We need an automatic doner kebab cutting robot for the catalogue we sell to kebab shops and small takeaways. One machine should roast the meat on an upright spit, slice it by itself, and keep the slices warm until they're served. These shops have one or two people on shift and lose most of their time to the knife. I expect about 200 a year. It's a middle-priced product: owners compare prices, but they'll pay for something that lasts and washes down easily.

It has to take 150 kg of meat and roast it with five gas burners, each adjustable on its own. The shop gives us natural gas at 20 mbar through a G1/2 connection and single-phase 230 V, and we may draw 1040 W in all. Slices should be adjustable from 1 to 8 mm. Cut at least 700 mm of the meat's height, in no more than 5 seconds a pass, and leave a core no thicker than 80 mm. The roasting heat should stay even as the meat gets thinner. Fat must run off away from the slices, with room for 2.5 litres before anyone empties it.

It stands on a strong counter, so keep it within 1450 mm wide, 1650 deep and 1650 high with everything in its widest working position, and under 220 kg empty. The operator works from the front and needs the controls and an emergency stop there. Whatever touches the meat should come off for washing at closing time. If the cutting breaks down on a Friday night, they must be able to turn the spit by hand and carry on with a knife. It must meet the European rules for machinery, gas appliances and food contact.

# The design

**What 150 kg of meat asks for**

At about 1.05 kg a litre, 150 kg is 143 litres. On 800 mm of spit that means a mean diameter near 480 mm. The knife must therefore work from a radius of 240 mm in to 40 mm, over 700 mm of height. Cutting is light, and I allow 20 N between meat and head. The heavy load is the meat itself, 1470 N straight down.

**Move the head, leave the meat**

Either the meat travels to the knife or the knife to the meat. Moving the spit would put 150 kg on rails directly under the dripping fat. Moving a column and head means an estimated 57 kg, so the spit stays put.

A column in front of the spit would have the shortest arm, but it would stand between the operator and the trays. Mine runs fore and aft along the left wall, and an arm reaches across to the knife. The feed rails lie under the deck, out of the fat.

The feed is 355 mm. Set for 3 mm slices, it carries the knife's lower edge from 383 mm to 28 mm from the spit's axis.

**The feed and its weak link**

A 16 x 5 ball screw turns 0.8 N m into 0.8 x 2π x 0.9 / 0.005 = 905 N at 60 mm/s. Moving the column needs perhaps 100 N. Taking the column's weight 175 mm outside the left rail, the right rail holds down 559 x 175 / 132 = 741 N. The left rail carries 559 + 741 = 1300 N, or 650 N a block on average, which is little for size 20 blocks, rated above 15 kN.

The 12 mm sledge between column and rails is the soft part. At the top of the stroke, 20 N acts 1.2 m above it and twists it enough to move the knife about 0.4 mm. A jam at the rated 900 N would put 3 x 1,080,000 / (200 x 11²) = 134 MPa of shear into it, above the shear yield of 304, about 120 MPa. I take 200 N as the jam load, and the feed motor's current is set down to match.

**A fast stroke that can't drop**

The stroke is 800 mm at 200 mm/s, so a pass takes just over 4 s. A 16 x 5 screw would have to turn at 2400 rpm over a metre, above its whirling speed of roughly 2000 rpm. A toothed belt has no such limit.

The motor gives 1.6 x 5 x 0.8 / 0.0191 = 335 N. The carriage and head, estimated at 14 kg, need 137 N plus the cut. A 5:1 worm can be driven backward, so the motor has a power-off brake. The spine is 100 x 60 x 5 hollow section, with the seats for both rails milled after welding.

**Cutting to a set thickness**

The 140 mm round knife runs at 3000 rpm, 22 m/s at its edge, on a 125 W brushless motor. A long reciprocating blade would shake the arm. A sprung feeler bar under the knife follows the meat and reports its surface through an angle sensor.

A hand screw of 1 mm pitch slides the whole cutting unit past the feeler and sets slices of about 0.5 to 10 mm. The blade is hardened 420, ground on both faces and in its bore.

**Turning the spit, by motor or by hand**

A 32005 tapered roller bearing takes the weight. The motor gives 1.2 x 50 x 0.5 = 30 N m at up to 6 rpm. Cutting drag needs 20 N x 0.24 m = 4.8 N m, and starting the meat in one second about 2.7 more.

Two 10 mm balls in the hub drive a shallow groove in the spit's foot. They ride out of it at about 25 N m under full load, so a blocked spit slips. For hand cutting, two set screws come out and a quarter turn of the hub's cap lets the balls sink 2.5 mm. The spit then turns freely on its centre ball.

The 12 mm square bar is held at the top by a plunger. A 20 N push at mid-height moves it about 1.4 mm, since the foot can tilt on its balls.

**Heat that follows the meat**

Five 2.66 kW ceramic radiants give 13.3 kW. Each has its own safety tap and thermocouple. With a fixed heater, the gap from the lowest burner to the meat would grow from about 275 to 485 mm. The heater therefore slides 235 mm, which brings the gap at the core to about 250 mm.

One side runs on a round shaft with ball bushings. The other has bronze shoes on a flat track with sideways room, so the two sides needn't be exactly parallel. A chain pulls with 0.6 x 40 x 0.45 / 0.0214 = 505 N, far above the friction of an estimated 35 kg. Tilt and side wings are set by hand.

**Fat one way, slices the other**

The deck falls 4 degrees to the front. Fat runs over the front wall and off a drip lip into a drawer that pulls out at the left. Slices land on a tray in front of that wall and go into a lidded pan, over a water bath with a 640 W heating plate. As the meat gets thinner than the 450 mm plate under it, more and more of them land on that plate and are drawn forward by hand. Bath and drawer each have a drain cock.

**Making 200 a year**

This volume doesn't pay for moulds or press tools. Sheet is laser-cut and folded, tube is sawn, round parts are turned, and the frame is TIG welded. Nearly all the sheet and tube is stainless 304, which stands up to salt, fat and washing. Bends have an inside radius equal to the sheet's thickness, and reliefs where they end inside a face. Rail seats are milled after welding, because welding pulls them out of line.

Motors, gearboxes, rails, bearings, burners, taps and all electrics but the main board are bought.

**Cables and gas**

Three cables reach the column through an energy chain along the left wall. Three more hang in a loop beside the spine and go into the arm, for the knife motor, the angle sensor and a fan. Motor and sensor have plugs. The gas inlet moves with the heater, so the shop's connection must be a flexible hose.

**Assembly and service**

The flat frame is welded and its feed bed milled, then posts and walls go on. Spit drive and feed rails follow. Column, cabinet, heater and cutting unit are each built on the bench and then fitted. Belt and chain are tensioned at slotted idlers.

Each evening the trays lift out, and the feeler comes off by a knurled nut and a pull pin. Two thumbscrews free the knife's cover and one slotted screw the knife. Ordinary screws would keep the splash shield from its nightly wash, so a third thumbscrew and the pull pin's fluted sleeve hold it. It comes off downward, after the feeler and the knife motor's plug.

**Check against the brief**

- Meat of 150 kg: met by calculation, with 800 x 57 x 6 / (156 x 4²) = 110 MPa in the spit bridge beside its housing, where 304 yields at 205; the spit's slip torque is to be tested.
- Five adjustable burners, G1/2: met; full output at 20 mbar is to be tested. Even roasting: to be tested.
- Electricity: 400 W for drives and controls plus 640 W for the warmer is 1040 W, with nothing spare; to be measured. Missed at peaks: knife and steppers may take 18 A x 48 V = 864 W alone. A relay must then switch the warmer off.
- Slices of 1 to 8 mm: met for the setting, about 0.5 to 10. But at mid-height, where the sledge twists less, 20 N parts spit and knife by about 1.4 + 0.1 = 1.5 mm, so the controller must correct the feed by the feeler's reading; to be tested.
- Pass within 5 s: met, about 4 s plus starting and stopping.
- Core of 80 mm: met, about 61 mm at the thinnest slice with the feed run to its very end. The end switch trips about 10 mm earlier, so the controller takes it as a reference and not as a stop; otherwise the core would stay over 80 mm.
- Cut height of 700 mm: met. The stroke is 800 mm, but once the meat is thinner than about 430 mm, the splash shield is over the large meat plate and must stop above it. With a lip 62 mm deep it would stop after about 670 mm. Mine is 22 mm deep, which allows 670 + 40 = 710 mm, and the controller ends the stroke there at 700. The lowest inner meat is cut by hand. Whether so short a lip holds the splash is to be tested.
- Fat, 2.5 litres: met, 2.8 to the brim.
- Fat kept away from the slices: missed for those that land on the meat plate, and for those on the tray under its dripping front edge. Holes in the plate and a gutter under its front, low enough for the head to clear it at full stroke, must lead the fat back to the deck. The gutter reaches over the pan, so how it is held and lifts off first has to be worked out. Whether slices lying on the holes stay out of the fat is to be tested.
- Slices kept warm: to be tested. Will the buyer accept drawing those on the meat plate forward by hand? If not, a scraper has to be worked out.
- Size: met with the fat drawer shut: about 1300 wide, 1485 deep with the head fully forward, and 1470 high, or 1580 with the plunger raised. Pulled out for washing, the drawer makes it over 1800 wide; if the buyer counts that as a working position, the drawer must be divided into three.
- Mass under 220 kg: not shown. The estimate is 200 kg, without the parts still missing from the model; all masses have to be added up.
- Controls and stop at the front: met for touchscreen and emergency stop, on a pendant at the right. Missed for the gas knobs, on the heater's right side, and for the main switch, at the cabinet's back. The switch must move beside the pendant; its closed box and the mains cables' way there have to be worked out. May the knobs stay? In front they'd need five flexible gas lines.
- Washing: met for spit, plates, knife, cover, feeler, trays and splash shield. Missed for the fixed parts behind the knife; these are wiped in place. A loose cover must keep meat off those parts; its shape and its hold beside the sliding cutting unit have to be worked out.
- Hand cutting: met; turning the cap under a full load is to be tested.
- European rules: missed for the knife, whose lower edge has to stay open and is within a hand's reach. The rest is to be tested, and burners are lit by hand. An interlocked guard round the head's path must stop all drives before a hand can reach the knife; 1650 - 1485 = 165 mm of depth is left for it. Its frame, its opening for serving and the knife's stopping time have to be worked out. Each burner needs a spark igniter; a cool enough place for the generator and a way for its leads have to be worked out too.
- Middle price: not costed; parts and hours have to be priced before release.
- Lasting: not shown; belt, worm gears and moving cables need an endurance test.

Cabinet and heater slide reach 350 to 390 mm behind the rear feet, so stability with the column fully back is also to be tested. Either way, its feet are screwed to the counter. Plain feet would have no hold for that, so each has a flange 80 mm wide with two holes, one of them outside the wall where a spanner reaches it.

The model you see next is still without the plate's holes and gutter, the main switch at the front, the cover behind the knife, the guard, the igniters and the warmer's relay. It can't be released until all of them are in it.

design.py (build123d, millimetres) builds the pieces and their assembly, and ends with product, the parts list, where each made piece names the folder of its shop programs. Its other words: bodies: what moves as one, the first standing still; joins: how the copies of a body hold; joints: a tree, each at 0 in the pose drawn; couples: gears, screws, belts and cables; followers: pushed along until they touch; springs: their two ends; cables: drawn only; order: each copy with the way it comes from, and how far; show: about six seconds of the product at work; bends: pressed aside as the other moves; carries: the load of its use; yearly: how many are made in a year; spec: the ratings, loads, sizes and flows of such a product; drives: what moves each axis; tools: tool points with their payload; unit: two parts of one bought reducer or screw. Part 1 of 6:

FILE: design.py
"""Doner robot: a five-burner gas roaster with a slicing head on a travelling column."""
import math
from functools import cache

from build123d import *


# The spit's axis is x = y = 0. Spans are (from, to).
LEFT, RIGHT, FRONT, BACK, DOWN, UP = (-1, 0, 0), (1, 0, 0), (0, -1, 0), (0, 1, 0), (0, 0, -1), (0, 0, 1)
SIDES = (-1, 1)
THIN, SKIN, WALL, PLATE, THICK, HEAVY = 1.2, 1.5, 2, 3, 4, 5  # stainless sheet
CLEAR = {3: 3.4, 4: 4.5, 5: 5.5, 6: 6.6, 8: 9, 10: 11}
TAPPER_PILOT, TAPPER_CLEAR = 3.3, 4.6  # ST4.2 sheet screws
SEAT, JOURNAL = -0.02, 0.01  # on a bearing's diameters: N7 seats and m5 shafts
GROOVED = 0.06  # a grooved pin's ridges over its hole
NEMA, NEMA_HOLES, NEMA_PILOT = 57, 47.14, 38.1  # NEMA 23 flange

# Base
BASE_X, BASE_Y, BASE_Z = 350, (-135, 620), 38
TUBE, FRAME_Z = 40, (40, 80)
FRAME_X = BASE_X - WALL - TUBE / 2
MID_TUBE_X, MID_TUBE_Y = -100, 115
FEET = [(s * FRAME_X, y) for s in SIDES for y in (-115, 484)]
POST, POST_Y, CORNER_X, CORNER_DEPTH = 60, 590, 330, 80
FLOOR_SCREWS = [(x, y) for x in (-250, 0, 250) for y in (BASE_Y[0] + TUBE / 2, BASE_Y[1] - TUBE / 2)]
REAR_TOP, REAR_GROMMETS, GROMMET_Z, GROMMET_D = 253.5, (-205, -145), 185, 40
FLOOR_GROMMET = (180, -60)
REAR_SCREWS = [(x, sum(FRAME_Z) / 2) for x in (-200, 20, 240)]
FALL_DEG = 4  # deck and trays drain toward the front
FALL = Location((0, 0, 214), (FALL_DEG, 0, 0))
DECK_X, DECK_Y, DECK_RIM, RIB_X, RIB_Y = 320, (-122, 440), 20, 150, (-105, 430)
WALL_RIM, WALL_RIM_Y = 18, (-125, 180)
COLLAR_Y = 1  # centres the leaning collar's wiper on the hub
WARMER_Y, WARMER_TOP = -383, 112
WALL_SCREWS, RIM_PAD_Y = [(y, 57) for y in (-120, 548)], (-68, -3)
BATH_Y, BATH_DEPTH = -230, 42  # the water bath takes 3 litres
COCK_THREAD, COCK_PITCH, OUTLET, SOCKET_LENGTH = 16.662, 1.337, 10, 17  # G3/8 drain cocks
DRAIN = (-275, BASE_Z + SKIN + OUTLET / 2)  # in the left wall, level with the bath's floor
FAT_TRAY_X, FAT_TRAY_Y, FAT_TRAY_DEPTH, FAT_OUTLET_Z, DRIP_Z = (-395, BASE_X - WALL), (-227.5, -137.5), 44, 13.5, 160  # a drawer of 2.8 litres
ELEMENT_X, ELEMENT_Y, ELEMENT_Z, ELEMENT_STUDS = 152, -190, 8, [(s * 90, -302) for s in SIDES]
ELEMENT_TOP, ELEMENT_FRONT, BOX_GLAND_Z = BASE_Z - 2, WARMER_Y + 6, 21.5  # leaves 2 for the 3 of its edge seal
TRAY_RAIL_W, TRAY_POST = -16, (328, -368)
HOOK_X, HOOK_Y, HOOK_TOE, TRAY_PEG, TRAY_PEG_Y = 310, (-167, -161), 4.5, 8, -378  # hold the flared tray on its rails
PAN_X, PAN_Y, PAN_W = 290, (-365, -172), (-112, -15)
LID_X, LID_Y, FINGER_SLOT = 303, (-382, -158), (266, -186)

# Feed axis
FEED = 355
BED_X, BED_Y, BED_Z, FEED_SEAT_Z = (-308, -120), (-95, 560), (47, 55), 53
FEED_X, FEED_Z, FEED_LEAD = -214, 114, 5
FEED_RAILS_X, FEED_RAIL_Y, FEED_RAIL_LENGTH, RAIL_PITCH = (FEED_X - 66, FEED_X + 66), -78, 560, 60
FEED_BLOCKS_Y, FEED_NUT_Y = (-35, 87), 26
SUPPORT, SUPPORT_AXIS, SUPPORT_SHOULDER, SUPPORT_BOLT = 60, 25, 32.5, 23  # BK12 and BF12
FREE_Y, FIXED_Y, BUMPER, SWITCH_LUG_X, SWITCH_LEAD = (-82, -62), (465, 490), 10, (-108, -104), 12  # the end switches trip about 10 before the bumpers
FEED_MOTOR_Y, FEED_BRACKET_BOLTS = 540, [(FEED_X + s * 21, 518) for s in SIDES]
SLEDGE_X, SLEDGE_Y, SLEDGE_Z, SLEDGE_SEAT_Z, FINGER_GAP = FEED_RAILS_X[1] + 26, (-74, 126), (82, 94), FEED_SEAT_Z + 30, 25
FEED_SLOT_Y, FEED_SLOT_Z = (SLEDGE_Y[0] - FINGER_GAP, SLEDGE_Y[1] + FEED + FINGER_GAP), (FRAME_Z[1], 120)
BRUSH_BACK, BRUSH_SCREWS = 3, [(y, FEED_SLOT_Z[1] + 14) for y in (-96, 160, 330, 500)]
LOOP_X, LOOP_CLAMPS_Y, LOOP_CABLES, LOOP_PITCH, LOOP_HEIGHT = -322, (244, 24), (7, 8, 7), 10, 16  # the feed's energy chain: fixed end, moving end
LOOP_SCREWS = [(20, s * 6) for s in SIDES]

# Column and stroke axis
STROKE = 800
COLUMN_X, COLUMN_Y, COLUMN_TOP = (-522, -368), (-86, 144), 1316
BELT_X, SLOT, SLOT_OFF = -455, 16, 29
CAP_SCREWS = [(x, y) for x in (COLUMN_X[0] + 10, COLUMN_X[1] - 10) for y in (-65, 30, 125)]
BACK_SCREWS = [(x, z) for x in (COLUMN_X[0] + 10, COLUMN_X[1] - 10) for z in (140, 620, 1100)]
CAP_BOLTS, STRIP_SCREW = [(x, -39) for x in (-459, -431)], (BELT_X - 3, -73)
BACK_BOLT, FRONT_SCREWS, STRIP_PLUG, STRIP_PLUG_Z = (-452, 131), [(x, -76) for x in (-410, -394)], 14, 1189
SPINE, SPINE_Y, SPINE_TOP, SPINE_CAP, SEAT_DEPTH = 100, (29, 89), 1152, 8, 1.5
STROKE_SEAT_Y = SPINE_Y[0] + SEAT_DEPTH
STROKE_RAILS_X, STROKE_RAIL_Z, STROKE_RAIL_LENGTH = (BELT_X - 35, BELT_X + 35), 150, 1000
STROKE_BLOCKS_Z, STROKE_SWITCHES_Z = (990, 1115), (170, 1135)
CARRIAGE_X, CARRIAGE_Y, CARRIAGE_Z = (BELT_X - 63, BELT_X + 59), (-2, STROKE_SEAT_Y - 24), (953, 1150)
CLAMP_Z, CLAMP_TEETH, CLAMP_T, TOOTH_D, TOOTH_DEPTH = 1133, 6, 6, 3, 2.2  # HTD 5M
BELT_Y, PULLEY_Z, IDLER_Z, BELT_TEETH, BELT_PITCH = -30, 1250, 122.5, 24, 5  # HTD 5M
PULLEY_D, BELT_BACK, BELT_WIDTH = 37.1, 1.7, 15
DRIVE_X, DRIVE_BOLTS = -437, [(-482, y) for y in (47, 73)]
STOP_POSTS, JUNCTION_Z, JUNCTION_BOLTS, COLUMN_ENTRY = [(BELT_X + s * 43, 2) for s in SIDES], 720, 82, (75, SLEDGE_Z[1] + LOOP_HEIGHT)
ENTRY_Y, ENTRY_TOP, ENTRY_PITCH = (COLUMN_ENTRY[0] - 20, COLUMN_ENTRY[0] + 20), COLUMN_ENTRY[1] + 8, 12
CLIP_X, CLIP_HEIGHT, TRAIL_Y, TRAIL_Z = -400, 10, -34, (600, 1008)  # the stroke's trailing cables: fixed end, moving end
TRAIL_CABLES, CROSSING_Z = [(8, 11), (4, 18), (4, 23)], 1060  # knife, sensor and fan: diameter and place in the clips
COWL_X, COWL_Y, COWL_Z = (-452, -374), 226, (1136, 1205)
SWITCH_HOOD, SWITCH_HOOD_Y, SWITCH_HOOD_Z = 35, -132, (1211, 1295)
HOOD_SCREWS = [(BELT_X + s * 25, 1221) for s in SIDES]

# Arm and head
ARM_X, ARM_Y, ARM_Z, ARM_BOX = (-577, -171), (-402, -342), (1195, 1245), (-426, 1163)
BRACE, BRACE_DEG, BRACE_LENGTH, BRACKET_TOP = 50, 35, 184, 1115
ARM_PANEL = (-526, 1206)
PANEL_POSTS, ARM_BOLTS, HEAD_SOCKET = [(ARM_PANEL[0] + s * 26, ARM_PANEL[1]) for s in SIDES], [(-355, z) for z in (1205, 1235)], (-205, -358)
SOCKET_SCREWS = [(HEAD_SOCKET[0] + s * 15, HEAD_SOCKET[1]) for s in SIDES]
CHEEK_X, PIN_CHEEK_X = (-165, -159), (118, 122)
BEAM_Y, BEAM_Z = (-478, -428), (1202, 1252)
KNIFE_D, KNIFE_T, KNIFE_DEG, DRIVE_PIN_R = 140, 2, 15, 11
HEAD = Location((0, -401, 1288), (KNIFE_DEG, 0, 0))  # the knife's centre; y runs along the spindle
SLICE = (-2.7, 7.2)  # slices of 0.5 to 10
TROUGH_X, TROUGH_Y, TROUGH_Z = 51, (-168, -34), (-44, 24)
HOOD_X, HOOD_Y, HOOD_Z, HOOD_FACET = 53, (-187.5, -24), (-8, 61), (30, 41)
GUIDES, SETTER_Z = [(y, 9) for y in (-148, -46)], 15
KNIFE_PLATE_X, COVER_SCREW, COVER_PIN, COVER_PIN_D = 75, (-11, 66), (-11, -10), 3
HOUSING_Y, HOUSING_BOLT, KNIFE_FLANGE, KNIFE_LEAD_Y = -82, 26, 10, -128
DRIVE_PIN = KNIFE_T + KNIFE_FLANGE  # its length
PIVOT_Y, PIVOT_Z, FEELER_DEG, FEELER_X, FEELER_PIN_R = -386, 1213, 20, (-135, 108), 16
FEELER = Location((0, PIVOT_Y, PIVOT_Z), (FEELER_DEG, 0, 0))
PULL, SLEEVE_END, SHIELD_SCREW, PIN_SHOULDER = 12, 150, (-132, -453), 4
STOP_PIN, SPRING_PIN, GUIDE_D, GUIDE_SHOULDER = 6, 4, 6, 2.7
LEVER_SEAT, LEVER_FLAT, PIN_ROOM = 6, 2.5, 28
EAR_AT = FEELER_X[0] - PLATE - CHEEK_X[1]  # along the pivot

# Spit and mast
SPIT, SPIT_DEG, SPIT_Z, PLATE_Z, PLATES_D = 12, -19, (245, 1299), 421, (450, 324)
SPIT_BRIDGE_Z, HUB_Z, BALL_R = 150, (222, 250), 15
CAP_SKIRT, CAP_TOP, CAP_SCREW_Z, CAP_DOG, HUB_PIN, HUB_PIN_Z = 14, 7, -9, 3, 5, HUB_Z[0] + 10.5
DRIVE_BALL, CENTRE_BALL, CENTRE_BALL_Z = 10, 8, HUB_Z[1] + 9
RACE_R, RACE_DEPTH, RAMP_DEPTH, RAMP_DEG = 6, 0.5, 2.5, 20
DRIVE_BALL_Z = HUB_Z[1] - RACE_DEPTH + DRIVE_BALL / 2
MAST_X, MAST_TOP, MAST_TIP, MAST_KNEE = -305, 1398, -5, 201
HOLDER_STUDS, HOLDER_Z = [(MAST_X + s * 19, y) for s in SIDES for y in (22, 76)], (1406, 1412)
HEIGHT, HOLDER_SCREW_Z, PLUNGER_Z, PLUNGER_R = 1470, 1389, 1322, 6.46

# Cabinet
CABINET_X, CABINET_Y, CABINET_Z, DOOR_X = (-535, -352), (560, 830), (150, 1096), (-548, -518)
STRAPS_Z, STRAP_BOLT_X, STRAP_BOLT_Z = (457, 884), -370, 30
PANEL_X, PANEL_Y, PANEL_Z = -368, (585, 810), (235, 1070)
CABINET_GROMMETS, MAINS_GLANDS = (680, 740), [(x, 805) for x in (-505, -465)]
MAIN_SWITCH, STAY_BOLT = (-432, 330), (790, -18)
EARTH = (PANEL_Y[0] + 20, PANEL_Z[0] + 15)
DIN_Z, BREAKERS_Y, CONTACTOR_Y, TERMINALS_Y, BOARD_AT = 300, (626, 644), 682, 748, (697, 975)
DRIVE_SUPPLY, CONTROL_SUPPLY, FUSE_BLOCK = (650, 530, 251), (762, 445, 110), (762, 600, 62)  # y, z and the pitch of their screws
DRIVERS_Y, DRIVERS_Z = [613 + 42 * k for k in range(5)], 775
BOARD, BOARD_T, BOARD_HOLES, STANDOFF = (150, 100), 1.6, [(x, s * 45) for x in (-70, 0, 70) for s in SIDES], 10
SOCKETS = {"Feed": (58, -36), "Stroke": (30, -36), "Spit": (2, -36), "Slide": (-26, -36), "Knife": (-54, -36), "Supply": (-56, 36), "Stop": (-42, 36), "Contactor": (-29, 36), "Fan": (-18, 36),
           "Panel": (-3, 36), "Front switch": (14, 36), "Rear switch": (28, 36), "Slide switch": (42, 36), "Near switch": (56, 36), "Column": (66, 8), "Sense": (-66, -22)}  # on the board
VENTS_Z, VENT_Y, FAN_BOLTS, DOOR_SCREWS = (330, 980), 695, 105, [(-525, y) for y in (610, 780)]

# Heater slide
SLIDE = 235  # the wings stay clear of the large plate
SIDE_BEAM_X, SIDE_BEAM_Y, SIDE_BEAM_Z, SHAFT_X, SHAFT_Z = (322, 372), (188, 866), (212, 252), 347, 277
BRIDGE_X, BRIDGE_Y, BRIDGE_Z = (-258, 377.5), (567, 862), 338
CHANNEL_Y, CHANNEL_Z = (683, 763), 307
CHANNEL_SCREWS = [(741, 324), (756, 324), (748.5, 315)]
BUSH_BLOCK, BUSH_BLOCKS_Y, BUSH_BOLT = 95, (617.5, 811.5), 38
TRACK_Y, TRACK_Z, SHOES_Y, SHOE_BOLT = (315, 865), 300, (595, 835), 22.5
CHAIN_X, CHAIN_Y, CHAIN_Z, CHAIN_PITCH, CHAIN_TEETH, CHAIN_SPAN = 368, 340, 171, 9.525, 14, 50  # ISO 606 06B-1
CHAIN_R, CHAIN_PLATE, ROLLER_D = CHAIN_PITCH / 2 / math.sin(math.pi / CHAIN_TEETH), 8.2, 6.35
IDLER_Y, JAW_Y, JAW, JAW_LENGTH, JAW_BOLT = CHAIN_Y + CHAIN_SPAN * CHAIN_PITCH, CHAIN_Y + 42 * CHAIN_PITCH, 12, 34, 11.5
GUARD_X, GUARD_Y, GUARD_Z, GUARD_SCREWS = 392, (305, 372), (140, 202), [(y, 105) for y in (320, 357)]
JAWS_Z = [CHAIN_Z + CHAIN_R + s * (CHAIN_PLATE + JAW) / 2 for s in SIDES]
JAW_ENDS_Y = (JAW_Y - JAW_LENGTH / 2 - SLIDE, JAW_Y + JAW_LENGTH / 2)
SLIDE_SWITCHES, SLIDE_BUFFER = [(y, CHAIN_Z + 10) for y in (JAW_ENDS_Y[1] - 6, JAW_ENDS_Y[0] + 6)], 6  # they see the lower jaw 6 before each end

# Heater, in its own frame: y from the cheeks' front, z from its underside
LEAN = 2.5
HEATER = Location((0, 431, 375), (-LEAN, 0, 0))
HEATER_H, HEATER_D, HEATER_X, BURNER_Y = 890, 203, (-230, 272), 75
CHEEK = [(100, BURNER_Y), (100, 48), (138, 48), (176, 0), (230, 0)]
KNOB_FACE = [(230, 56), (HEATER_X[1], 140)]
BURNERS_Z, BURNER_PITCH, BURNER_EARS = [97 + 170 * k for k in range(5)], 170, [(106, 45), (-106, -45)]
KNOBS_Z, HANDLE_Z, HANDLE_OFF = [293 + 102 * k for k in range(5)], (38, 138), -4
KNOB_TICK = (35, 47)  # the index above each knob
PROBE_Y, PROBE_Z, TAP_PUSH, TAP_TURN = 62, 20, 4, (-70, 90)  # the taps turn from low flame through full to shut
TAP_DEPTH, TAP_X, GAS_Y, INLET_X, INLET_DROP, PIPE_R = 38, 217, 115, 112, 8, 12
MANIFOLD, MANIFOLD_Y, MANIFOLD_Z, GAS_INLET_Z, MANIFOLD_SCREW_X = 25, 155, (180, 760), 225, 258
HEATER_BACK_SCREWS = [(x, z) for x in (-217, 240) for z in (60, 445, 830)]
WING, WING_PIVOT, WING_Z, WING_STEP = [(100, 31), (158, -4), (184, -30), (197, -26)], (111, 34), (5.7, 883.8), 106
TILT_PIVOT, TILT_BAR, LEVER_X, TILT_TOP, TILT_TRAVEL, MOST_LEAN = (222, 12), (314, 47), 81, 470, (-12.4, 4), 10

# Pendant, in its own frame: the middle of its face
PENDANT_DEG, PENDANT_LEAN = 32, 15
PENDANT_AT = Location((602, -258, 315), (0, 0, PENDANT_DEG))
PENDANT = PENDANT_AT * Rot(-PENDANT_LEAN, 0, 0)
CASE_X, CASE_Y, CASE_Z, SCREEN_Z, STOP_Z = 63, 55, 116, 23, -83
PENDANT_HOOD, PENDANT_ENTRY_Z, YOKE_SCREWS = (87, 142, 92), -53, [(s * 30, SCREEN_Z) for s in SIDES]
CASE_SCREWS, PENDANT_TUBE, PENDANT_ARM_Z = [(sx * 42, sz * 106) for sx in SIDES for sz in SIDES], 32, 180

# Bought drives: worm centre distance, half length, thickness, bolt square, output shaft, spigot and its height
WORM_30, WORM_40 = (30, 40, 58, 46, 14, 55, 2), (40, 50, 71, 53, 18, 60, 3)
OUTPUT_REACH, OUTPUT_KEY, SPIT_RIM = 40, (20, 38), 65
STROKE_RATIO, SPIT_RATIO, SLIDE_RATIO = 5, 50, 40


# ---------------------------------------------------------------- features


def facing(at, way, across=None):
    """A place whose z points along way."""
    way = Vector(way).normalized()
    across = Vector(across or (BACK if abs(way.X) > 0.99 else RIGHT))
    return Plane(at, across - way * across.dot(way), way).location


def mid(span):
    return (span[0] + span[1]) / 2


def size(span):
    return abs(span[1] - span[0])


def about(centre, width):
    return centre - width / 2, centre + width / 2


def square(pitch):
    return [(sx * pitch / 2, sy * pitch / 2) for sx in SIDES for sy in SIDES]


def polar(radius, degrees):
    return radius * math.cos(math.radians(degrees)), radius * math.sin(math.radians(degrees))


def spot(frame, *point):
    return (frame * Pos(*point)).position


def heading(frame, way):
    return spot(frame, *way) - frame.position


def block(x, y, z, mode=Mode.ADD):
    with Locations((mid(x), mid(y), mid(z))):
        Box(size(x), size(y), size(z), mode=mode)


def pegs(d, points, way, length, mode=Mode.ADD):
    with Locations(*[facing(p, way) for p in points]):
        Cylinder(d / 2, length, align=(Align.CENTER, Align.CENTER, Align.MIN), mode=mode)


def holes(d, points, way, depth):
    pegs(d, points, way, depth, Mode.SUBTRACT)


def blind(d, points, way, depth, thread=None):
    """Drilled holes that end in the drill's point; with a thread, its tapping size goes 3 pitches deeper."""
    core = d - thread if thread else d
    deep = depth + 3 * thread if thread else depth
    holes(d, points, way, depth)
    holes(core, points, way, deep)
    with Locations(*[facing(Vector(p) + Vector(way) * deep, way) for p in points]):
        Cone(core / 2, 0, 0.3 * core, align=(Align.CENTER, Align.CENTER, Align.MIN), mode=Mode.SUBTRACT)


def slots(width, length, points, way, along, depth):
    """Round-ended slots; length is from centre to centre."""
    with BuildSketch(*[Plane(facing(p, way, along)) for p in points]) as sketch:
        SlotCenterToCenter(length, width)
    extrude(sketch.sketch, depth, mode=Mode.SUBTRACT)


def outline(corners):
    """A flat face through corners (x, y, z); a fourth number rounds that corner."""
    face = Face(Wire.make_polygon([c[:3] for c in corners]))
    for c in corners:
        if len(c) > 3:
            face = face.fillet_2d(c[3], [face.vertices().sort_by_distance(c[:3])[0]])
    return face


def at_x(x, corners):
    return [(x, *c) for c in corners]


def at_y(y, corners):
    return [(c[0], y, *c[1:]) for c in corners]


def at_z(z, corners):
    return [(c[0], c[1], z, *c[2:]) for c in corners]


def oblong(a, b, *radius):
    return [(a[0], b[0], *radius), (a[1], b[0], *radius), (a[1], b[1], *radius), (a[0], b[1], *radius)]


def prism(corners, way, depth, mode=Mode.ADD):
    extrude(outline(corners), depth, dir=way, mode=mode)


def turned(profile):
    """Revolves (radius, z) corners about Z."""
    revolve(outline(at_y(0, profile)), Axis.Z)


def tube(width, height, wall, span, radius=None):
    """Rectangular hollow section along Z."""
    radius = radius or 1.5 * wall
    with BuildSketch(Plane.XY.offset(span[0])) as section:
        RectangleRounded(width, height, radius)
        RectangleRounded(width - 2 * wall, height - 2 * wall, radius - wall, mode=Mode.SUBTRACT)
    extrude(section.sketch, size(span))


def mitre(z, degrees, keep):
    """Saws a length that lies along Z through (0, 0, z); the cut rises with y."""
    split(bisect_by=Plane((0, 0, z), RIGHT, (0, -math.sin(math.radians(degrees)), math.cos(math.radians(degrees)))), keep=keep)


def flap(a, b, reach, inset=0):
    """A flange on the edge a to b that reaches by the vector given, drawn in by inset at both ends."""
    a, b = Vector(a), Vector(b)
    step = (b - a).normalized() * inset
    return [tuple(p) for p in (a + step, b - step, b - step + Vector(reach), a + step + Vector(reach))]


def flaps(corners, reach, inset):
    return [flap(a, b, reach, inset) for a, b in zip(corners, corners[1:] + corners[:1])]


def band(path, place, span):
    """The faces of one folded section; place is at_x, at_y or at_z."""
    return [place(span[0], [a, b]) + place(span[1], [b, a]) for a, b in zip(path, path[1:])]


def shared_edge(first, second):
    """Where two outlines lie on one line: a point, the line's direction, and from where to where along it."""
    ring = lambda corners: [(Vector(a[:3]), Vector(b[:3])) for a, b in zip(corners, corners[1:] + corners[:1])]
    for a, b in ring(first):
        along = (b - a).normalized()
        for c, d in ring(second):
            if all((p - a).cross(along).length < 1e-4 for p in (c, d)):
                low, high = sorted((p - a).dot(along) for p in (c, d))
                if min(high, (b - a).length) - max(low, 0) > 1:
                    return a, along, max(low, 0), min(high, (b - a).length)


def sheet(t, inward, *outlines):
    """Folded sheet from the sharp-cornered outlines of one side; the metal lies toward inward of the first.
    Each shared edge becomes a bend of inside radius t, with reliefs where it ends inside a face."""
    whole = [outline(c) for c in outlines]
    faces, bends = list(whole), []
    normals = {0: whole[0].normal_at() * math.copysign(1, whole[0].normal_at().dot(Vector(inward)))}
    for k in range(1, len(outlines)):
        j, (a, along, low, high) = next((j, e) for j in range(k) if (e := shared_edge(outlines[j], outlines[k])))
        into = {}
        for i in (j, k):
            way = whole[i].normal_at().cross(along)
            into[i] = way if whole[i].is_inside(a + along * (low + high) / 2 + way * 0.1) else -way
        axis = Axis(a, into[k].cross(into[j]))
        angle = (-into[j]).get_angle(into[k])
        normals[k] = normals[j].rotate(Axis((0, 0, 0), axis.direction), angle)
        reach = 2 * t if into[k].dot(normals[j]) > 0 else -t
        setback = abs(reach) * math.tan(math.radians(angle / 2))
        for i in (j, k):
            cut = lambda u, v, deep: faces[i] - Face(Wire.make_polygon(flap(a + along * u - into[i] * 0.01, a + along * v - into[i] * 0.01, into[i] * (deep + 0.01))))
            ends = []
            for end, s in ((low, -1), (high, 1)):
                goes_on = whole[i].is_inside(a + along * (end + s * (t + 1)) + into[i] * 0.1)
                ends.append(end if goes_on else end + s * (t + 1 + 3 * setback))
                if goes_on:
                    faces[i] = cut(end, end + s * t, setback + t).face()
            faces[i] = cut(*ends, setback).face()
        bends.append((j, k, a, along, low, high, into, setback, reach, axis.direction, angle))
    solids = [Solid.extrude(face, normals[i] * t) for i, face in enumerate(faces)]
    for j, k, a, along, low, high, into, setback, reach, turn, angle in bends:
        for i in (j, k):
            on_line = [(Vector(v) - a).dot(along) for v in faces[i].vertices() if abs((Vector(v) - a).dot(into[i]) - setback) < 1e-4]
            low, high = max(low, min(on_line)), min(high, max(on_line))
        start = a + into[j] * setback
        edge = Face(Wire.make_polygon(flap(start + along * low, start + along * high, normals[j] * t)))
        solids.append(Solid.revolve(edge, angle, Axis(start + normals[j] * reach, turn)))
    add(solids[0].fuse(*solids[1:], tol=1e-5))


def rail_holes(length):
    count = int((length - 20) // RAIL_PITCH) + 1
    return [(length - (count - 1) * RAIL_PITCH) / 2 + k * RAIL_PITCH for k in range(count)]


def fall_z(y, w):
    """Height at y of the sloping plane that lies w above the deck."""
    return FALL.position.Z + y * math.tan(math.radians(FALL_DEG)) + w / math.cos(math.radians(FALL_DEG))


# ---------------------------------------------------------------- places that several pieces share

FEED_RAIL_HOLES = [(x, FEED_RAIL_Y + y) for x in FEED_RAILS_X for y in rail_holes(FEED_RAIL_LENGTH)]
FEED_BLOCK_HOLES = [(x + sx * 16, y + sy * 18) for x in FEED_RAILS_X for y in FEED_BLOCKS_Y for sx in SIDES for sy in SIDES]  # HGH20
NUT_HOLES = [(FEED_X + sx * 20, FEED_NUT_Y + sy * 12) for sx in SIDES for sy in SIDES]  # DSG16H
FEED_SEATS = [((FEED_RAILS_X[0] - 14, FEED_RAILS_X[0] + 10), (-92, 497)), ((FEED_RAILS_X[1] - 10, FEED_RAILS_X[1] + 14), (-92, 497)),
              (about(FEED_X, 80), (-92, -52)), (about(FEED_X, 84), (455, 552))]  # rails, against the inner shoulders; front pillow; pillow and motor bracket
STROKE_SEATS = [(about(x + s * 2.5, 20), (STROKE_RAIL_Z - 20, SPINE_TOP + 10)) for s, x in zip(SIDES, STROKE_RAILS_X)]  # the rails lie against the land between them
SLEDGE_SHOULDER, CARRIAGE_SHOULDER = FEED_RAILS_X[0] - 22, STROKE_RAILS_X[0] - 23.5  # the left-hand blocks lie against these
BED_CLAMPS = [(FEED_X + s * 40, y) for s in SIDES for y in (0, 205, 410)]  # hold the bed on the mill's table
FREE_HOLES = [(FEED_X + s * SUPPORT_BOLT, mid(FREE_Y)) for s in SIDES]
FIXED_HOLES = [(FEED_X + sx * SUPPORT_BOLT, mid(FIXED_Y) + sy * 6.5) for sx in SIDES for sy in SIDES]
SLEDGE_MID = (SLEDGE_SEAT_Z + SLEDGE_Z[1]) / 2
SLEDGE_NOTCHES, FEED_SWITCHES_Y = (FREE_Y[1] + BUMPER, FIXED_Y[0] - BUMPER - FEED), (SLEDGE_Y[0] + SWITCH_LEAD, SLEDGE_Y[1] + FEED - SWITCH_LEAD)
DUCT = [(COLUMN_ENTRY[0] + y, SLEDGE_Z[1] + z) for y, z in ((-48, 0), (-38, 0), (-23, 22), (23, 22), (38, 0), (48, 0))]
STROKE_RAIL_HOLES = [(x, STROKE_RAIL_Z + z) for x in STROKE_RAILS_X for z in rail_holes(STROKE_RAIL_LENGTH)]
STROKE_BLOCK_HOLES = [(x + sx * 19, z + sz * 15) for x in STROKE_RAILS_X for z in STROKE_BLOCKS_Z for sx in SIDES for sz in SIDES]  # HGW15
CLAMP_HOLES = [(BELT_X + sx * 12, CLAMP_Z + sz * 10) for sx in SIDES for sz in SIDES]
CLAMP_GROOVES = [BELT_PITCH * (k - (CLAMP_TEETH - 1) / 2) for k in range(CLAMP_TEETH)]
BELT_CLAMP_Y = BELT_Y + PULLEY_D / 2
STROKE_BOX = facing((DRIVE_X, BELT_Y, PULLEY_Z), LEFT, BACK)
SPIT_BOX = facing((0, 0, SPIT_BRIDGE_Z - THICK), UP, RIGHT)
SLIDE_BOX = facing((BASE_X - WALL, CHAIN_Y, CHAIN_Z), RIGHT, FRONT)
BRACE_WAY = Vector(0, *polar(1, -BRACE_DEG))
BRACE_AT = facing((BELT_X, ARM_Y[1], ARM_BOX[1] + BRACE / 2 / BRACE_WAY.Y), BRACE_WAY, LEFT)
BRACE_END = BRACE_LENGTH + BRACE / 2 * math.tan(math.radians(BRACE_DEG))
SPINDLE = HEAD * facing((0, 0, 0), BACK)
KNOB_ALONG = (Vector(KNOB_FACE[1]) - Vector(KNOB_FACE[0])).normalized()
KNOB_WAY = Vector(KNOB_ALONG.Y, -KNOB_ALONG.X)
KNOB_MID = (Vector(KNOB_FACE[0]) + Vector(KNOB_FACE[1])) / 2
TILT_AT, TILT_BAR_AT = spot(HEATER, 0, *TILT_PIVOT), spot(HEATER, 0, *TILT_BAR)
SPIT_AT = Rot(0, 0, SPIT_DEG)
MAST_FOOT = MAST_TOP - POST / 2 - (POST_Y - MAST_KNEE + POST / 2 * math.tan(math.radians(22.5)))
MAST_BEND = POST_Y - (MAST_TOP - POST / 2 - MAST_FOOT)
RISER_Y = CASE_Y + WALL + PENDANT_TUBE / 2
RISER_Z = (PENDANT_ARM_Z - PENDANT.position.Z + (RISER_Y + PENDANT_TUBE / 2) * math.sin(math.radians(PENDANT_LEAN))) / math.cos(math.radians(PENDANT_LEAN))
ARM_START, ARM_WAY = spot(PENDANT, 0, RISER_Y + PENDANT_TUBE / 2, RISER_Z), heading(PENDANT_AT, BACK)
PENDANT_ARM = (BASE_X + THICK - ARM_START.X) / ARM_WAY.X
FLANGE_Y = round((ARM_START + ARM_WAY * PENDANT_ARM).Y)
FLANGE_BOLTS = [(FLANGE_Y + y, PENDANT_ARM_Z + s * 24) for y in (-18, 38) for s in SIDES]
DEVICE_HOLES = [(y, DRIVERS_Z + s * 56) for y in DRIVERS_Y for s in SIDES] + [(y, z + s * pitch / 2) for y, z, pitch in (DRIVE_SUPPLY, CONTROL_SUPPLY, FUSE_BLOCK) for s in SIDES]
DIN_HOLES = [(y, DIN_Z) for y in (603, 797)]
VENT_SCREWS = [(VENT_Y + y, vent + z) for vent in VENTS_Z for y, z in square(FAN_BOLTS)]
STRAP_BOLTS = [(STRAP_BOLT_X, z + s * STRAP_BOLT_Z) for z in STRAPS_Z for s in SIDES]
MANIFOLD_ENDS_Z, WING_PIVOTS = (MANIFOLD_Z[0] - THICK, MANIFOLD_Z[1]), [(s * WING_PIVOT[0], WING_PIVOT[1]) for s in SIDES]
JUNCTION_AT = facing((BELT_X, SPINE_Y[1], JUNCTION_Z), BACK, LEFT)
TILT_STOP = TILT_AT + (TILT_BAR_AT - TILT_AT).rotate(Axis.X, LEAN - MOST_LEAN) - Vector(0, 0, 8.2)
DOOR_EARTH, WARMER_EARTH = (620, 300), (-60, -212)
BOARD_PLACE = facing((PANEL_X - STANDOFF, *BOARD_AT), LEFT, FRONT)


def on_knob_face(along, z):
    return KNOB_MID + KNOB_ALONG * along + Vector(0, 0, z)


def worm_holes(place, box):
    return [spot(place, x, y, 0) for x, y in square(box[3])]


def motor_place(place, box):
    """The input flange of a worm gearbox; z points along the motor's shaft."""
    return place * facing((box[1] + 15, box[0], -box[2] / 2), LEFT)


# ---------------------------------------------------------------- base frame


def make_side_tube():
    with BuildPart() as p:
        tube(TUBE, TUBE, WALL, (0, POST_Y - POST / 2 - BASE_Y[0]))
        holes(20, [(0, TUBE / 2, y - BASE_Y[0]) for _, y in FEET[:2]], FRONT, TUBE)
        holes(TAPPER_PILOT, [(-TUBE / 2, z - mid(FRAME_Z), y - BASE_Y[0]) for y, z in WALL_SCREWS], RIGHT, WALL)
    return p.part


def make_foot_bush():
    with BuildPart() as p:
        turned([(6, 0), (13.7, 0), (14, 0.3), (14, 2), (9.9, 2), (9.9, 43), (9.4, 43.5), (6.5, 43.5), (6.5, 20), (6, 20)])  # M12
    return p.part


def make_front_tube():
    with BuildPart() as p:
        tube(TUBE, TUBE, WALL, about(0, 2 * FRAME_X - TUBE))
        holes(TAPPER_PILOT, [(0, -TUBE / 2, x) for x, _ in FLOOR_SCREWS[::2]], BACK, WALL)
    return p.part


def make_rear_tube():
    with BuildPart() as p:
        tube(TUBE, TUBE, WALL, (MAST_X + POST / 2, CORNER_X - POST / 2))
        holes(TAPPER_PILOT, [(TUBE / 2, 0, x) for x, _ in REAR_SCREWS], LEFT, WALL)
        holes(TAPPER_PILOT, [(0, -TUBE / 2, x) for x, _ in FLOOR_SCREWS[::2]], BACK, WALL)
    return p.part


def make_long_tube():
    with BuildPart() as p:
        tube(TUBE, TUBE, WALL, (0, size(BASE_Y) - 2 * TUBE))
    return p.part


def make_cross_tube():
    with BuildPart() as p:
        tube(TUBE, TUBE, WALL, (0, FRAME_X - MID_TUBE_X - TUBE))
    return p.part


def make_corner_post():
    with BuildPart() as p:
        tube(POST, CORNER_DEPTH, WALL, (0, SIDE_BEAM_Z[0] - FRAME_Z[0]), radius=6)
    return p.part


def make_feed_bed(seats=True):
    """Its seats are milled, and its holes tapped, in the welded frame."""
    with BuildPart() as p:
        prism(at_z(BED_Z[0], oblong(BED_X, BED_Y)), UP, size(BED_Z))
        slots(50, 150, [(FEED_X, y, BED_Z[0]) for y in (80, 330)], UP, BACK, size(BED_Z))
        holes(CLEAR[6], at_z(BED_Z[0], BED_CLAMPS), UP, size(BED_Z))
        if seats:
            for x, y in FEED_SEATS:
                prism(at_z(FEED_SEAT_Z, oblong(x, y, 10)), UP, BED_Z[1] - FEED_SEAT_Z, Mode.SUBTRACT)
            holes(5, at_z(BED_Z[0], FEED_RAIL_HOLES), UP, size(BED_Z))
            holes(6, at_z(BED_Z[0], FREE_HOLES + FIXED_HOLES + FEED_BRACKET_BOLTS), UP, size(BED_Z))
    return p.part


def make_spit_bridge():
    leg = MID_TUBE_Y - 10
    with BuildPart() as p:
        sheet(THICK, BACK, *band([(-leg, FRAME_Z[1]), (-leg, SPIT_BRIDGE_Z), (leg, SPIT_BRIDGE_Z), (leg, FRAME_Z[1])], at_x, (-78, 78)))
        holes(CLEAR[6], worm_holes(SPIT_BOX, WORM_40), UP, THICK)
        holes(SPIT_RIM + 0.4, [SPIT_BOX.position], UP, THICK)
    return p.part


def make_floor():
    with BuildPart() as p:
        prism(at_z(0, oblong(about(0, 2 * FRAME_X + TUBE - 1), BASE_Y, 3)), DOWN, THIN)
        holes(36, at_z(0, FEET), DOWN, THIN)
        holes(TAPPER_CLEAR, at_z(0, FLOOR_SCREWS), DOWN, THIN)
        holes(GROMMET_D, [(*FLOOR_GROMMET, 0)], DOWN, THIN)
        slots(6, 80, [(150, 250 + 20 * k, 0) for k in range(8)], DOWN, RIGHT, THIN)  # air to the motors
    return p.part


# ---------------------------------------------------------------- base skins, deck, warmer and trays


def side_wall(side, rear, rim_y, rim_reach):
    """A wall from the warmer's front to the rear, with its flared lip and its sloping rim."""
    x = side * BASE_X
    lip = [(WARMER_Y + 10, 109), (-160, 161)]
    rim = [(y, fall_z(y, WALL_RIM)) for y in rim_y]
    corners = [(WARMER_Y, BASE_Z), (WARMER_Y, lip[0][1]), *lip, (BASE_Y[0] - SKIN, lip[1][1]), (BASE_Y[0] - SKIN, rim[0][1] - 12), *rim, *rear]
    sheet(WALL, (-side, 0, 0), at_x(x, corners), flap(*at_x(x, lip), (side * 14, 0, 0), 5), flap(*at_x(x, rim), (rim_reach, 0, 0), 3.5))


def make_right_wall():
    end = POST_Y - POST / 2
    with BuildPart() as p:
        side_wall(1, [(WALL_RIM_Y[1], SIDE_BEAM_Z[0]), (end, SIDE_BEAM_Z[0]), (end, BASE_Z)], WALL_RIM_Y, SIDE_BEAM_X[0] - BASE_X)
        holes(CLEAR[6], worm_holes(SLIDE_BOX, WORM_30) + at_x(BASE_X - WALL, FLANGE_BOLTS), RIGHT, WALL)
        holes(WORM_30[5] + 0.2, [SLIDE_BOX.position], RIGHT, WALL)
        holes(18, [(BASE_X - WALL, FLANGE_Y + 3, PENDANT_ARM_Z)], RIGHT, WALL)
        holes(8.2, [(BASE_X - WALL, *SLIDE_SWITCHES[1])], RIGHT, WALL)
        holes(TAPPER_CLEAR, at_x(BASE_X - WALL, WALL_SCREWS), RIGHT, WALL)
        holes(TAPPER_PILOT, at_x(BASE_X - WALL, GUARD_SCREWS), RIGHT, WALL)
    return p.part


def make_left_wall():
    with BuildPart() as p:
        side_wall(-1, [(DECK_Y[1], REAR_TOP - SKIN), (BASE_Y[1], REAR_TOP - SKIN), (BASE_Y[1], BASE_Z)], (WALL_RIM_Y[0], DECK_Y[1]), BASE_X - SIDE_BEAM_X[0])
        prism(at_x(-BASE_X, oblong(FEED_SLOT_Y, FEED_SLOT_Z, 3)), RIGHT, WALL, Mode.SUBTRACT)
        holes(TAPPER_PILOT, at_x(-BASE_X, BRUSH_SCREWS), RIGHT, WALL)
        prism(at_x(-BASE_X, oblong((FAT_TRAY_Y[0] - 0.5, FAT_TRAY_Y[1] + 0.5), (BASE_Z - 1, BASE_Z + SKIN + FAT_TRAY_DEPTH + 1.5), 1)), RIGHT, WALL, Mode.SUBTRACT)
        holes(OUTLET, [(-BASE_X, *DRAIN)], RIGHT, WALL)
    return p.part


def make_rim_pad():
    with BuildPart() as p:
        prism(at_z(0, oblong((3 - BASE_X, -SIDE_BEAM_X[0] - 1), RIM_PAD_Y, 2)), UP, WALL)
    return p.part


def make_front_wall():
    y, under = BASE_Y[0] - SKIN, -THIN
    with BuildPart() as p:
        sheet(SKIN, BACK, *band([(y, BASE_Z), (y, fall_z(y, under)), (y + 32, fall_z(y + 32, under))], at_x, about(0, 2 * (BASE_X - WALL))))
    return p.part


def make_rear_wall():
    left, right, y = MAST_X + POST / 2, CORNER_X - POST / 2, BASE_Y[1] + SKIN
    top = oblong((left, SIDE_BEAM_X[0] + 8), (DECK_Y[1] + 1, y))
    with BuildPart() as p:
        sheet(SKIN, DOWN, at_z(REAR_TOP, top), at_y(y, oblong((left, right), (FRAME_Z[0], REAR_TOP))))
        holes(GROMMET_D, [(x, y, GROMMET_Z) for x in REAR_GROMMETS], FRONT, SKIN)
        holes(TAPPER_CLEAR, at_y(y, REAR_SCREWS), FRONT, SKIN)
    return p.part


def make_corner_cover():
    with BuildPart() as p:
        prism(at_z(0, oblong((WALL - BASE_X, MAST_X + POST / 2 + 12), (DECK_Y[1] + 2, POST_Y - POST / 2), 1)), DOWN, SKIN)
    return p.part


def make_rear_sill():
    with BuildPart() as p:
        sheet(THIN, UP, *band([(500, REAR_TOP), (520, REAR_TOP), (545, 271), (578, 271), (578, 289), (610, 289), (610, REAR_TOP)], at_x, (-245, 318)))
    return p.part


def make_deck_bearer():
    with BuildPart() as p:
        tube(20, 20, SKIN, (WALL - BASE_X, SIDE_BEAM_X[0]))
    return p.part


def make_deck():
    floor = at_z(-THIN, oblong((-DECK_X, DECK_X), DECK_Y))
    _, right, _, left = flaps(floor, (0, 0, DECK_RIM + THIN), THIN + 0.2)
    with BuildPart() as p:
        sheet(THIN, UP, floor, right, left, flap(floor[2], floor[3], (0, 0, 15), THIN + 0.2))
        holes(64, [(0, COLLAR_Y, 0)], DOWN, THIN)
    return p.part


def make_deck_rib():
    with BuildPart() as p:
        block((-7.5, 7.5), (-6, 6), (0, size(RIB_Y)))
        mitre(6, 45, Keep.TOP)
    return p.part


def make_deck_collar():
    with BuildPart() as p:
        turned([(32, 0), (38, 0), (38, 9), (36, 12), (32.5, 12), (32, 11.5)])
    return p.part


def make_warmer_pan():
    with BuildPart() as p:
        sheet(SKIN, UP, *band([(BASE_Y[0] - SKIN, BASE_Z), (WARMER_Y, BASE_Z), (WARMER_Y, WARMER_TOP), (WARMER_Y - 18, WARMER_TOP + 7)], at_x, about(0, 2 * (BASE_X - WALL))))
        holes(CLEAR[5], at_z(BASE_Z, ELEMENT_STUDS), UP, SKIN)
    return p.part


def make_bath_wall():
    with BuildPart() as p:  # parts the water bath from the fat tray's room
        prism(at_y(0, oblong(about(0, 2 * (BASE_X - WALL)), (0, BATH_DEPTH))), BACK, SKIN)
    return p.part


def make_drain_socket():
    core, thread = 15.25 / 2, COCK_THREAD / 2
    with BuildPart() as p:  # G3/8
        turned([(OUTLET / 2, 0), (11, 0), (11, SOCKET_LENGTH - 0.5), (10.5, SOCKET_LENGTH), (thread, SOCKET_LENGTH), (thread, 5.5), (core, 5.5), (core, 3), (OUTLET / 2, 3)])
    return p.part


def make_drip_lip():
    y = BASE_Y[0] - SKIN  # sheds the deck's fat into the fat tray
    with BuildPart() as p:
        sheet(THIN, FRONT, *band([(y, DRIP_Z + 14), (y, DRIP_Z), (y - 13, DRIP_Z - 10)], at_x, (-DECK_X - 15, DECK_X + 15)))
    return p.part


def make_fat_tray():
    """A drawer whose end stands out of the left wall, where its level shows; a hose on its cock leads the fat away."""
    floor = at_z(0, oblong(FAT_TRAY_X, FAT_TRAY_Y))
    walls = flaps(floor, (0, 0, FAT_TRAY_DEPTH), 1.2)
    grip = flap(*walls[3][2:], (-20, 0, 0))
    with BuildPart() as p:  # its corners are welded shut
        sheet(1, UP, floor, *walls, grip, flap(*grip[2:], (0, 0, -9)))
        holes(OUTLET, [(FAT_TRAY_X[0], mid(FAT_TRAY_Y), FAT_OUTLET_Z)], RIGHT, 1)
    return p.part


def make_element_box():
    floor = at_z(ELEMENT_Z, oblong((-ELEMENT_X, ELEMENT_X), (ELEMENT_FRONT, ELEMENT_Y)))
    with BuildPart() as p:  # its corners are welded shut
        sheet(THIN, UP, floor, *flaps(floor, (0, 0, ELEMENT_TOP - ELEMENT_Z), THIN + 0.2))
        holes(CLEAR[5], at_z(ELEMENT_Z, ELEMENT_STUDS), UP, THIN)
        holes(4, [(*WARMER_EARTH, ELEMENT_Z)], UP, THIN)
        holes(16.4, [(0, ELEMENT_Y, BOX_GLAND_Z)], FRONT, THIN)
    return p.part


def tray_rail(side):
    """It meets the front wall by a narrow tab, so that the deck's fat passes behind it."""
    inner, edge, front, back = side * (PAN_X + 6), side * BASE_X, -401, -138.1
    tab = edge - side * 6, edge - side * 14
    top = at_z(TRAY_RAIL_W, [(inner, front), (edge, front), (edge, back - 3), (tab[0], back - 3), (tab[0], back), (tab[1], back), (tab[1], back - 12), (inner, back - 12)])
    sheet(WALL, DOWN, top, flap(top[1], top[2], (0, 0, -13)))
    prism(at_z(TRAY_RAIL_W, oblong(about(side * HOOK_X, WALL + 1), (HOOK_Y[0] - HOOK_TOE - 2, HOOK_Y[1] + 0.5))), DOWN, WALL, Mode.SUBTRACT)
    holes(TRAY_PEG + 1, [(side * HOOK_X, TRAY_PEG_Y, TRAY_RAIL_W)], DOWN, WALL)


def make_right_tray_rail():
    with BuildPart() as p:
        tray_rail(1)
    return p.part


def make_left_tray_rail():
    with BuildPart() as p:
        tray_rail(-1)
    return p.part


def make_rail_post():
    top = fall_z(TRAY_POST[1], TRAY_RAIL_W - WALL) - BASE_Z - SKIN
    with BuildPart() as p:
        block((-6, 6), (-6, 6), (0, top + 5))
        mitre(top, FALL_DEG, Keep.BOTTOM)
    return p.part


def make_meat_pan():
    t, rims = 1, ((0, -28, 0), (28, 0, 0), (0, 24, 0), (-28, 0, 0))  # the pan hangs by its rim
    floor = at_z(PAN_W[0], oblong((-PAN_X, PAN_X), PAN_Y))
    walls = flaps(floor, (0, 0, size(PAN_W) - t), t + 0.2)
    with BuildPart() as p:  # its corners are welded shut
        sheet(t, UP, floor, *walls, *[flap(w[2], w[3], rim) for w, rim in zip(walls, rims)])
    return p.part


def make_strainer():
    half, leg = size(PAN_Y) / 2 - 6, 18
    with BuildPart() as p:
        sheet(1, BACK, *band([(-half, 0), (-half, leg), (half, leg), (half, 0)], at_x, (6 - PAN_X, PAN_X - 6)))
        holes(8, [(50 * i, 40 * j, leg) for i in range(-5, 6) for j in (-1.5, -0.5, 0.5, 1.5)], DOWN, 1)
    return p.part


def make_pan_lid():
    with BuildPart() as p:
        prism(at_z(0, oblong(about(0, LID_X - 0.6), LID_Y, 2)), UP, THIN)
        slots(20, 20, [(FINGER_SLOT[0] - LID_X / 2, FINGER_SLOT[1], 0)], UP, RIGHT, THIN)
    return p.part


def make_flared_tray():
    w, x, (front, back) = PAN_W[1], 316, (-392, -148)
    wings = [[(s * x, front + 2, w), (s * x, back - 2, w), (s * 365, -132, 7, 4), (s * 365, -440, 7, 3)] for s in SIDES]
    apron = [(2 - x, front, w), (x - 2, front, w), (363, front - 50.05, 7), (355, -483, 25, 12), (-355, -483, 25, 12), (-363, front - 50.05, 7)]
    with BuildPart() as p:
        sheet(THIN, UP, at_z(w, oblong((-x, x), (front, back))), *wings, apron, flap((-x, back, w), (x, back, w), (0, 10, 31), 2))
        prism(at_z(w, oblong((-LID_X - 0.5, LID_X + 0.5), (LID_Y[0] - 0.5, LID_Y[1] + 0.5), 1)), UP, THIN, Mode.SUBTRACT)
    return p.part


def make_tray_hook():
    """Its toe lies under the rail: the tray comes off when its front is lifted and it is drawn forward."""
    (front, back), top, toe = HOOK_Y, PAN_W[1], TRAY_RAIL_W - WALL - 0.6
    with BuildPart() as p:
        prism(at_x(-WALL / 2, [(front, top), (back, top), (back, toe), (back + HOOK_TOE, toe, 1), (back + HOOK_TOE, toe - 5, 1), (front, toe - 5, 2)]), RIGHT, WALL)
    return p.part


def make_tray_peg():
    with BuildPart() as p:
        pegs(TRAY_PEG, [(0, 0, 0)], DOWN, 6)
    return p.part


# ---------------------------------------------------------------- feed axis


def pillow(span, bolts):
    """Lifts a support of the ball screw to the nut's height; the same bolts pass through both."""
    block(about(FEED_X, SUPPORT), span, (FEED_SEAT_Z, FEED_Z - SUPPORT_AXIS))
    holes(CLEAR[6], at_z(FEED_SEAT_Z, bolts), UP, FEED_Z)


def make_pillow():
    with BuildPart() as p:
        pillow(FIXED_Y, FIXED_HOLES)
    return p.part


def make_front_pillow():
    with BuildPart() as p:
        pillow(FREE_Y, FREE_HOLES)
    return p.part


def make_switch_lug():
    axis = SLEDGE_MID - FRAME_Z[1]
    with BuildPart() as p:
        prism(at_x(0, [(-10, 0), (10, 0), (10, axis + 9, 5), (-10, axis + 9, 5)]), RIGHT, size(SWITCH_LUG_X))
        holes(8.2, [(0, 0, axis)], RIGHT, size(SWITCH_LUG_X))
    return p.part


def make_feed_bracket():
    with BuildPart() as p:
        sheet(THICK, FRONT, *band([(FEED_MOTOR_Y, FEED_Z + 33), (FEED_MOTOR_Y, FEED_SEAT_Z), (FEED_MOTOR_Y - 33, FEED_SEAT_Z)], at_x, about(FEED_X, 64)))
        holes(NEMA_PILOT + 0.3, [(FEED_X, FEED_MOTOR_Y, FEED_Z)], FRONT, THICK)
        holes(4, [(FEED_X + x, FEED_MOTOR_Y, FEED_Z + z) for x, z in square(NEMA_HOLES)], FRONT, THICK)
        holes(CLEAR[6], at_z(FEED_SEAT_Z, FEED_BRACKET_BOLTS), UP, THICK)
    return p.part

def make_sledge(seat=True):
    """The notches clear the ball screw's supports. The blocks' seat is milled after welding."""
    (left, right), (front, back), (near, far), notch, (low, top) = COLUMN_X, COLUMN_Y, SLEDGE_Y, about(FEED_X, SUPPORT + 16), SLEDGE_Z
    ahead = [(notch[0], near, 3), (notch[0], SLEDGE_NOTCHES[0], 6), (notch[1], SLEDGE_NOTCHES[0], 6), (notch[1], near, 3)]
    behind = [(notch[1], far, 3), (notch[1], SLEDGE_NOTCHES[1], 6), (notch[0], SLEDGE_NOTCHES[1], 6), (notch[0], far, 3)]
    corners = [(left, front, 3), (right, front, 3), (right, near, 6), *ahead, (SLEDGE_X, near, 3), (SLEDGE_X, far, 3), *behind, (right, far, 6), (right, back, 3), (left, back, 3)]
    with BuildPart() as p:
        prism(at_z(low, corners), UP, top - low)
        holes(20, [(BELT_X, mid(SPINE_Y), low)], UP, top - low)
        if seat:
            block((SLEDGE_SHOULDER, SLEDGE_X), SLEDGE_Y, (low, SLEDGE_SEAT_Z), Mode.SUBTRACT)
            holes(CLEAR[5], at_z(low, FEED_BLOCK_HOLES), UP, top - low)
            holes(5, at_z(low, NUT_HOLES), UP, top - low)
            holes(TAPPER_CLEAR, at_z(low, CAP_SCREWS + [STRIP_SCREW]), UP, top - low)
            holes(4, [(LOOP_X + x, LOOP_CLAMPS_Y[1] + y, low) for x, y in LOOP_SCREWS], UP, top - low)
            for y, way in zip(SLEDGE_NOTCHES, (BACK, FRONT)):
                blind(6, [(FEED_X, y, SLEDGE_MID)], way, 12, 1)
    return p.part


def make_cable_duct():
    with BuildPart() as p:  # lifts the brush over the cables
        sheet(SKIN, UP, *band(DUCT, at_x, (COLUMN_X[1] + 5, LOOP_X - 21)))
    return p.part


def make_cable_shelf():
    with BuildPart() as p:
        prism(at_z(0, [(WALL - BASE_X - LOOP_X, -14), (28, -14, 3), (28, 14, 3), (WALL - BASE_X - LOOP_X, 14)]), DOWN, 6)
        holes(4, at_z(0, LOOP_SCREWS), DOWN, 6)
    return p.part


# ---------------------------------------------------------------- column


def make_spine(seats=True):
    """The rails' seats are milled after welding."""
    face = -size(SPINE_Y) / 2
    with BuildPart() as p:
        tube(SPINE, size(SPINE_Y), HEAVY, (SLEDGE_Z[1], SPINE_TOP))
        if seats:
            for x, z in STROKE_SEATS:
                slots(size(x), size(z) - size(x), [(mid(x) - BELT_X, face, mid(z))], BACK, UP, SEAT_DEPTH)
            holes(4, [(x - BELT_X, face, z) for x, z in STROKE_RAIL_HOLES], BACK, HEAVY)
            holes(8, [(0, face, z) for z in STROKE_SWITCHES_Z], BACK, HEAVY)
            holes(16, [(0, -face, z) for z in STROKE_SWITCHES_Z], FRONT, HEAVY)
            holes(4, [(0, -face, JUNCTION_Z + s * JUNCTION_BOLTS / 2) for s in SIDES], FRONT, HEAVY)
    return p.part


def make_cable_lug():
    root = BELT_X + SLOT_OFF + THICK / 2 - CLIP_X
    with BuildPart() as p:
        prism(at_z(0, [(root, -8), (26, -8, 3), (26, 8, 3), (root, 8)]), DOWN, THICK)
        holes(4, [(0, 0, 0)], DOWN, THICK)
    return p.part


def make_stop_post():
    with BuildPart() as p:
        block((-6, 6), (-6, 6), (SLEDGE_Z[1], CARRIAGE_Z[0] - STROKE - 3))
    return p.part


def make_spine_cap():
    with BuildPart() as p:
        prism(at_z(0, oblong(about(BELT_X, SPINE), (STROKE_SEAT_Y + 0.5, SPINE_Y[1]), 6)), UP, SPINE_CAP)
        holes(8, at_z(0, DRIVE_BOLTS), UP, SPINE_CAP)
    return p.part


def make_idler_lug():
    with BuildPart() as p:
        prism(at_x(0, [(-20, SLEDGE_Z[1] - IDLER_Z), (20, SLEDGE_Z[1] - IDLER_Z), (16, 20, 8), (-16, 20, 8)]), RIGHT, 6)
        slots(CLEAR[8], 10, [(0, 0, 0)], RIGHT, UP, 6)  # tensions the belt
    return p.part
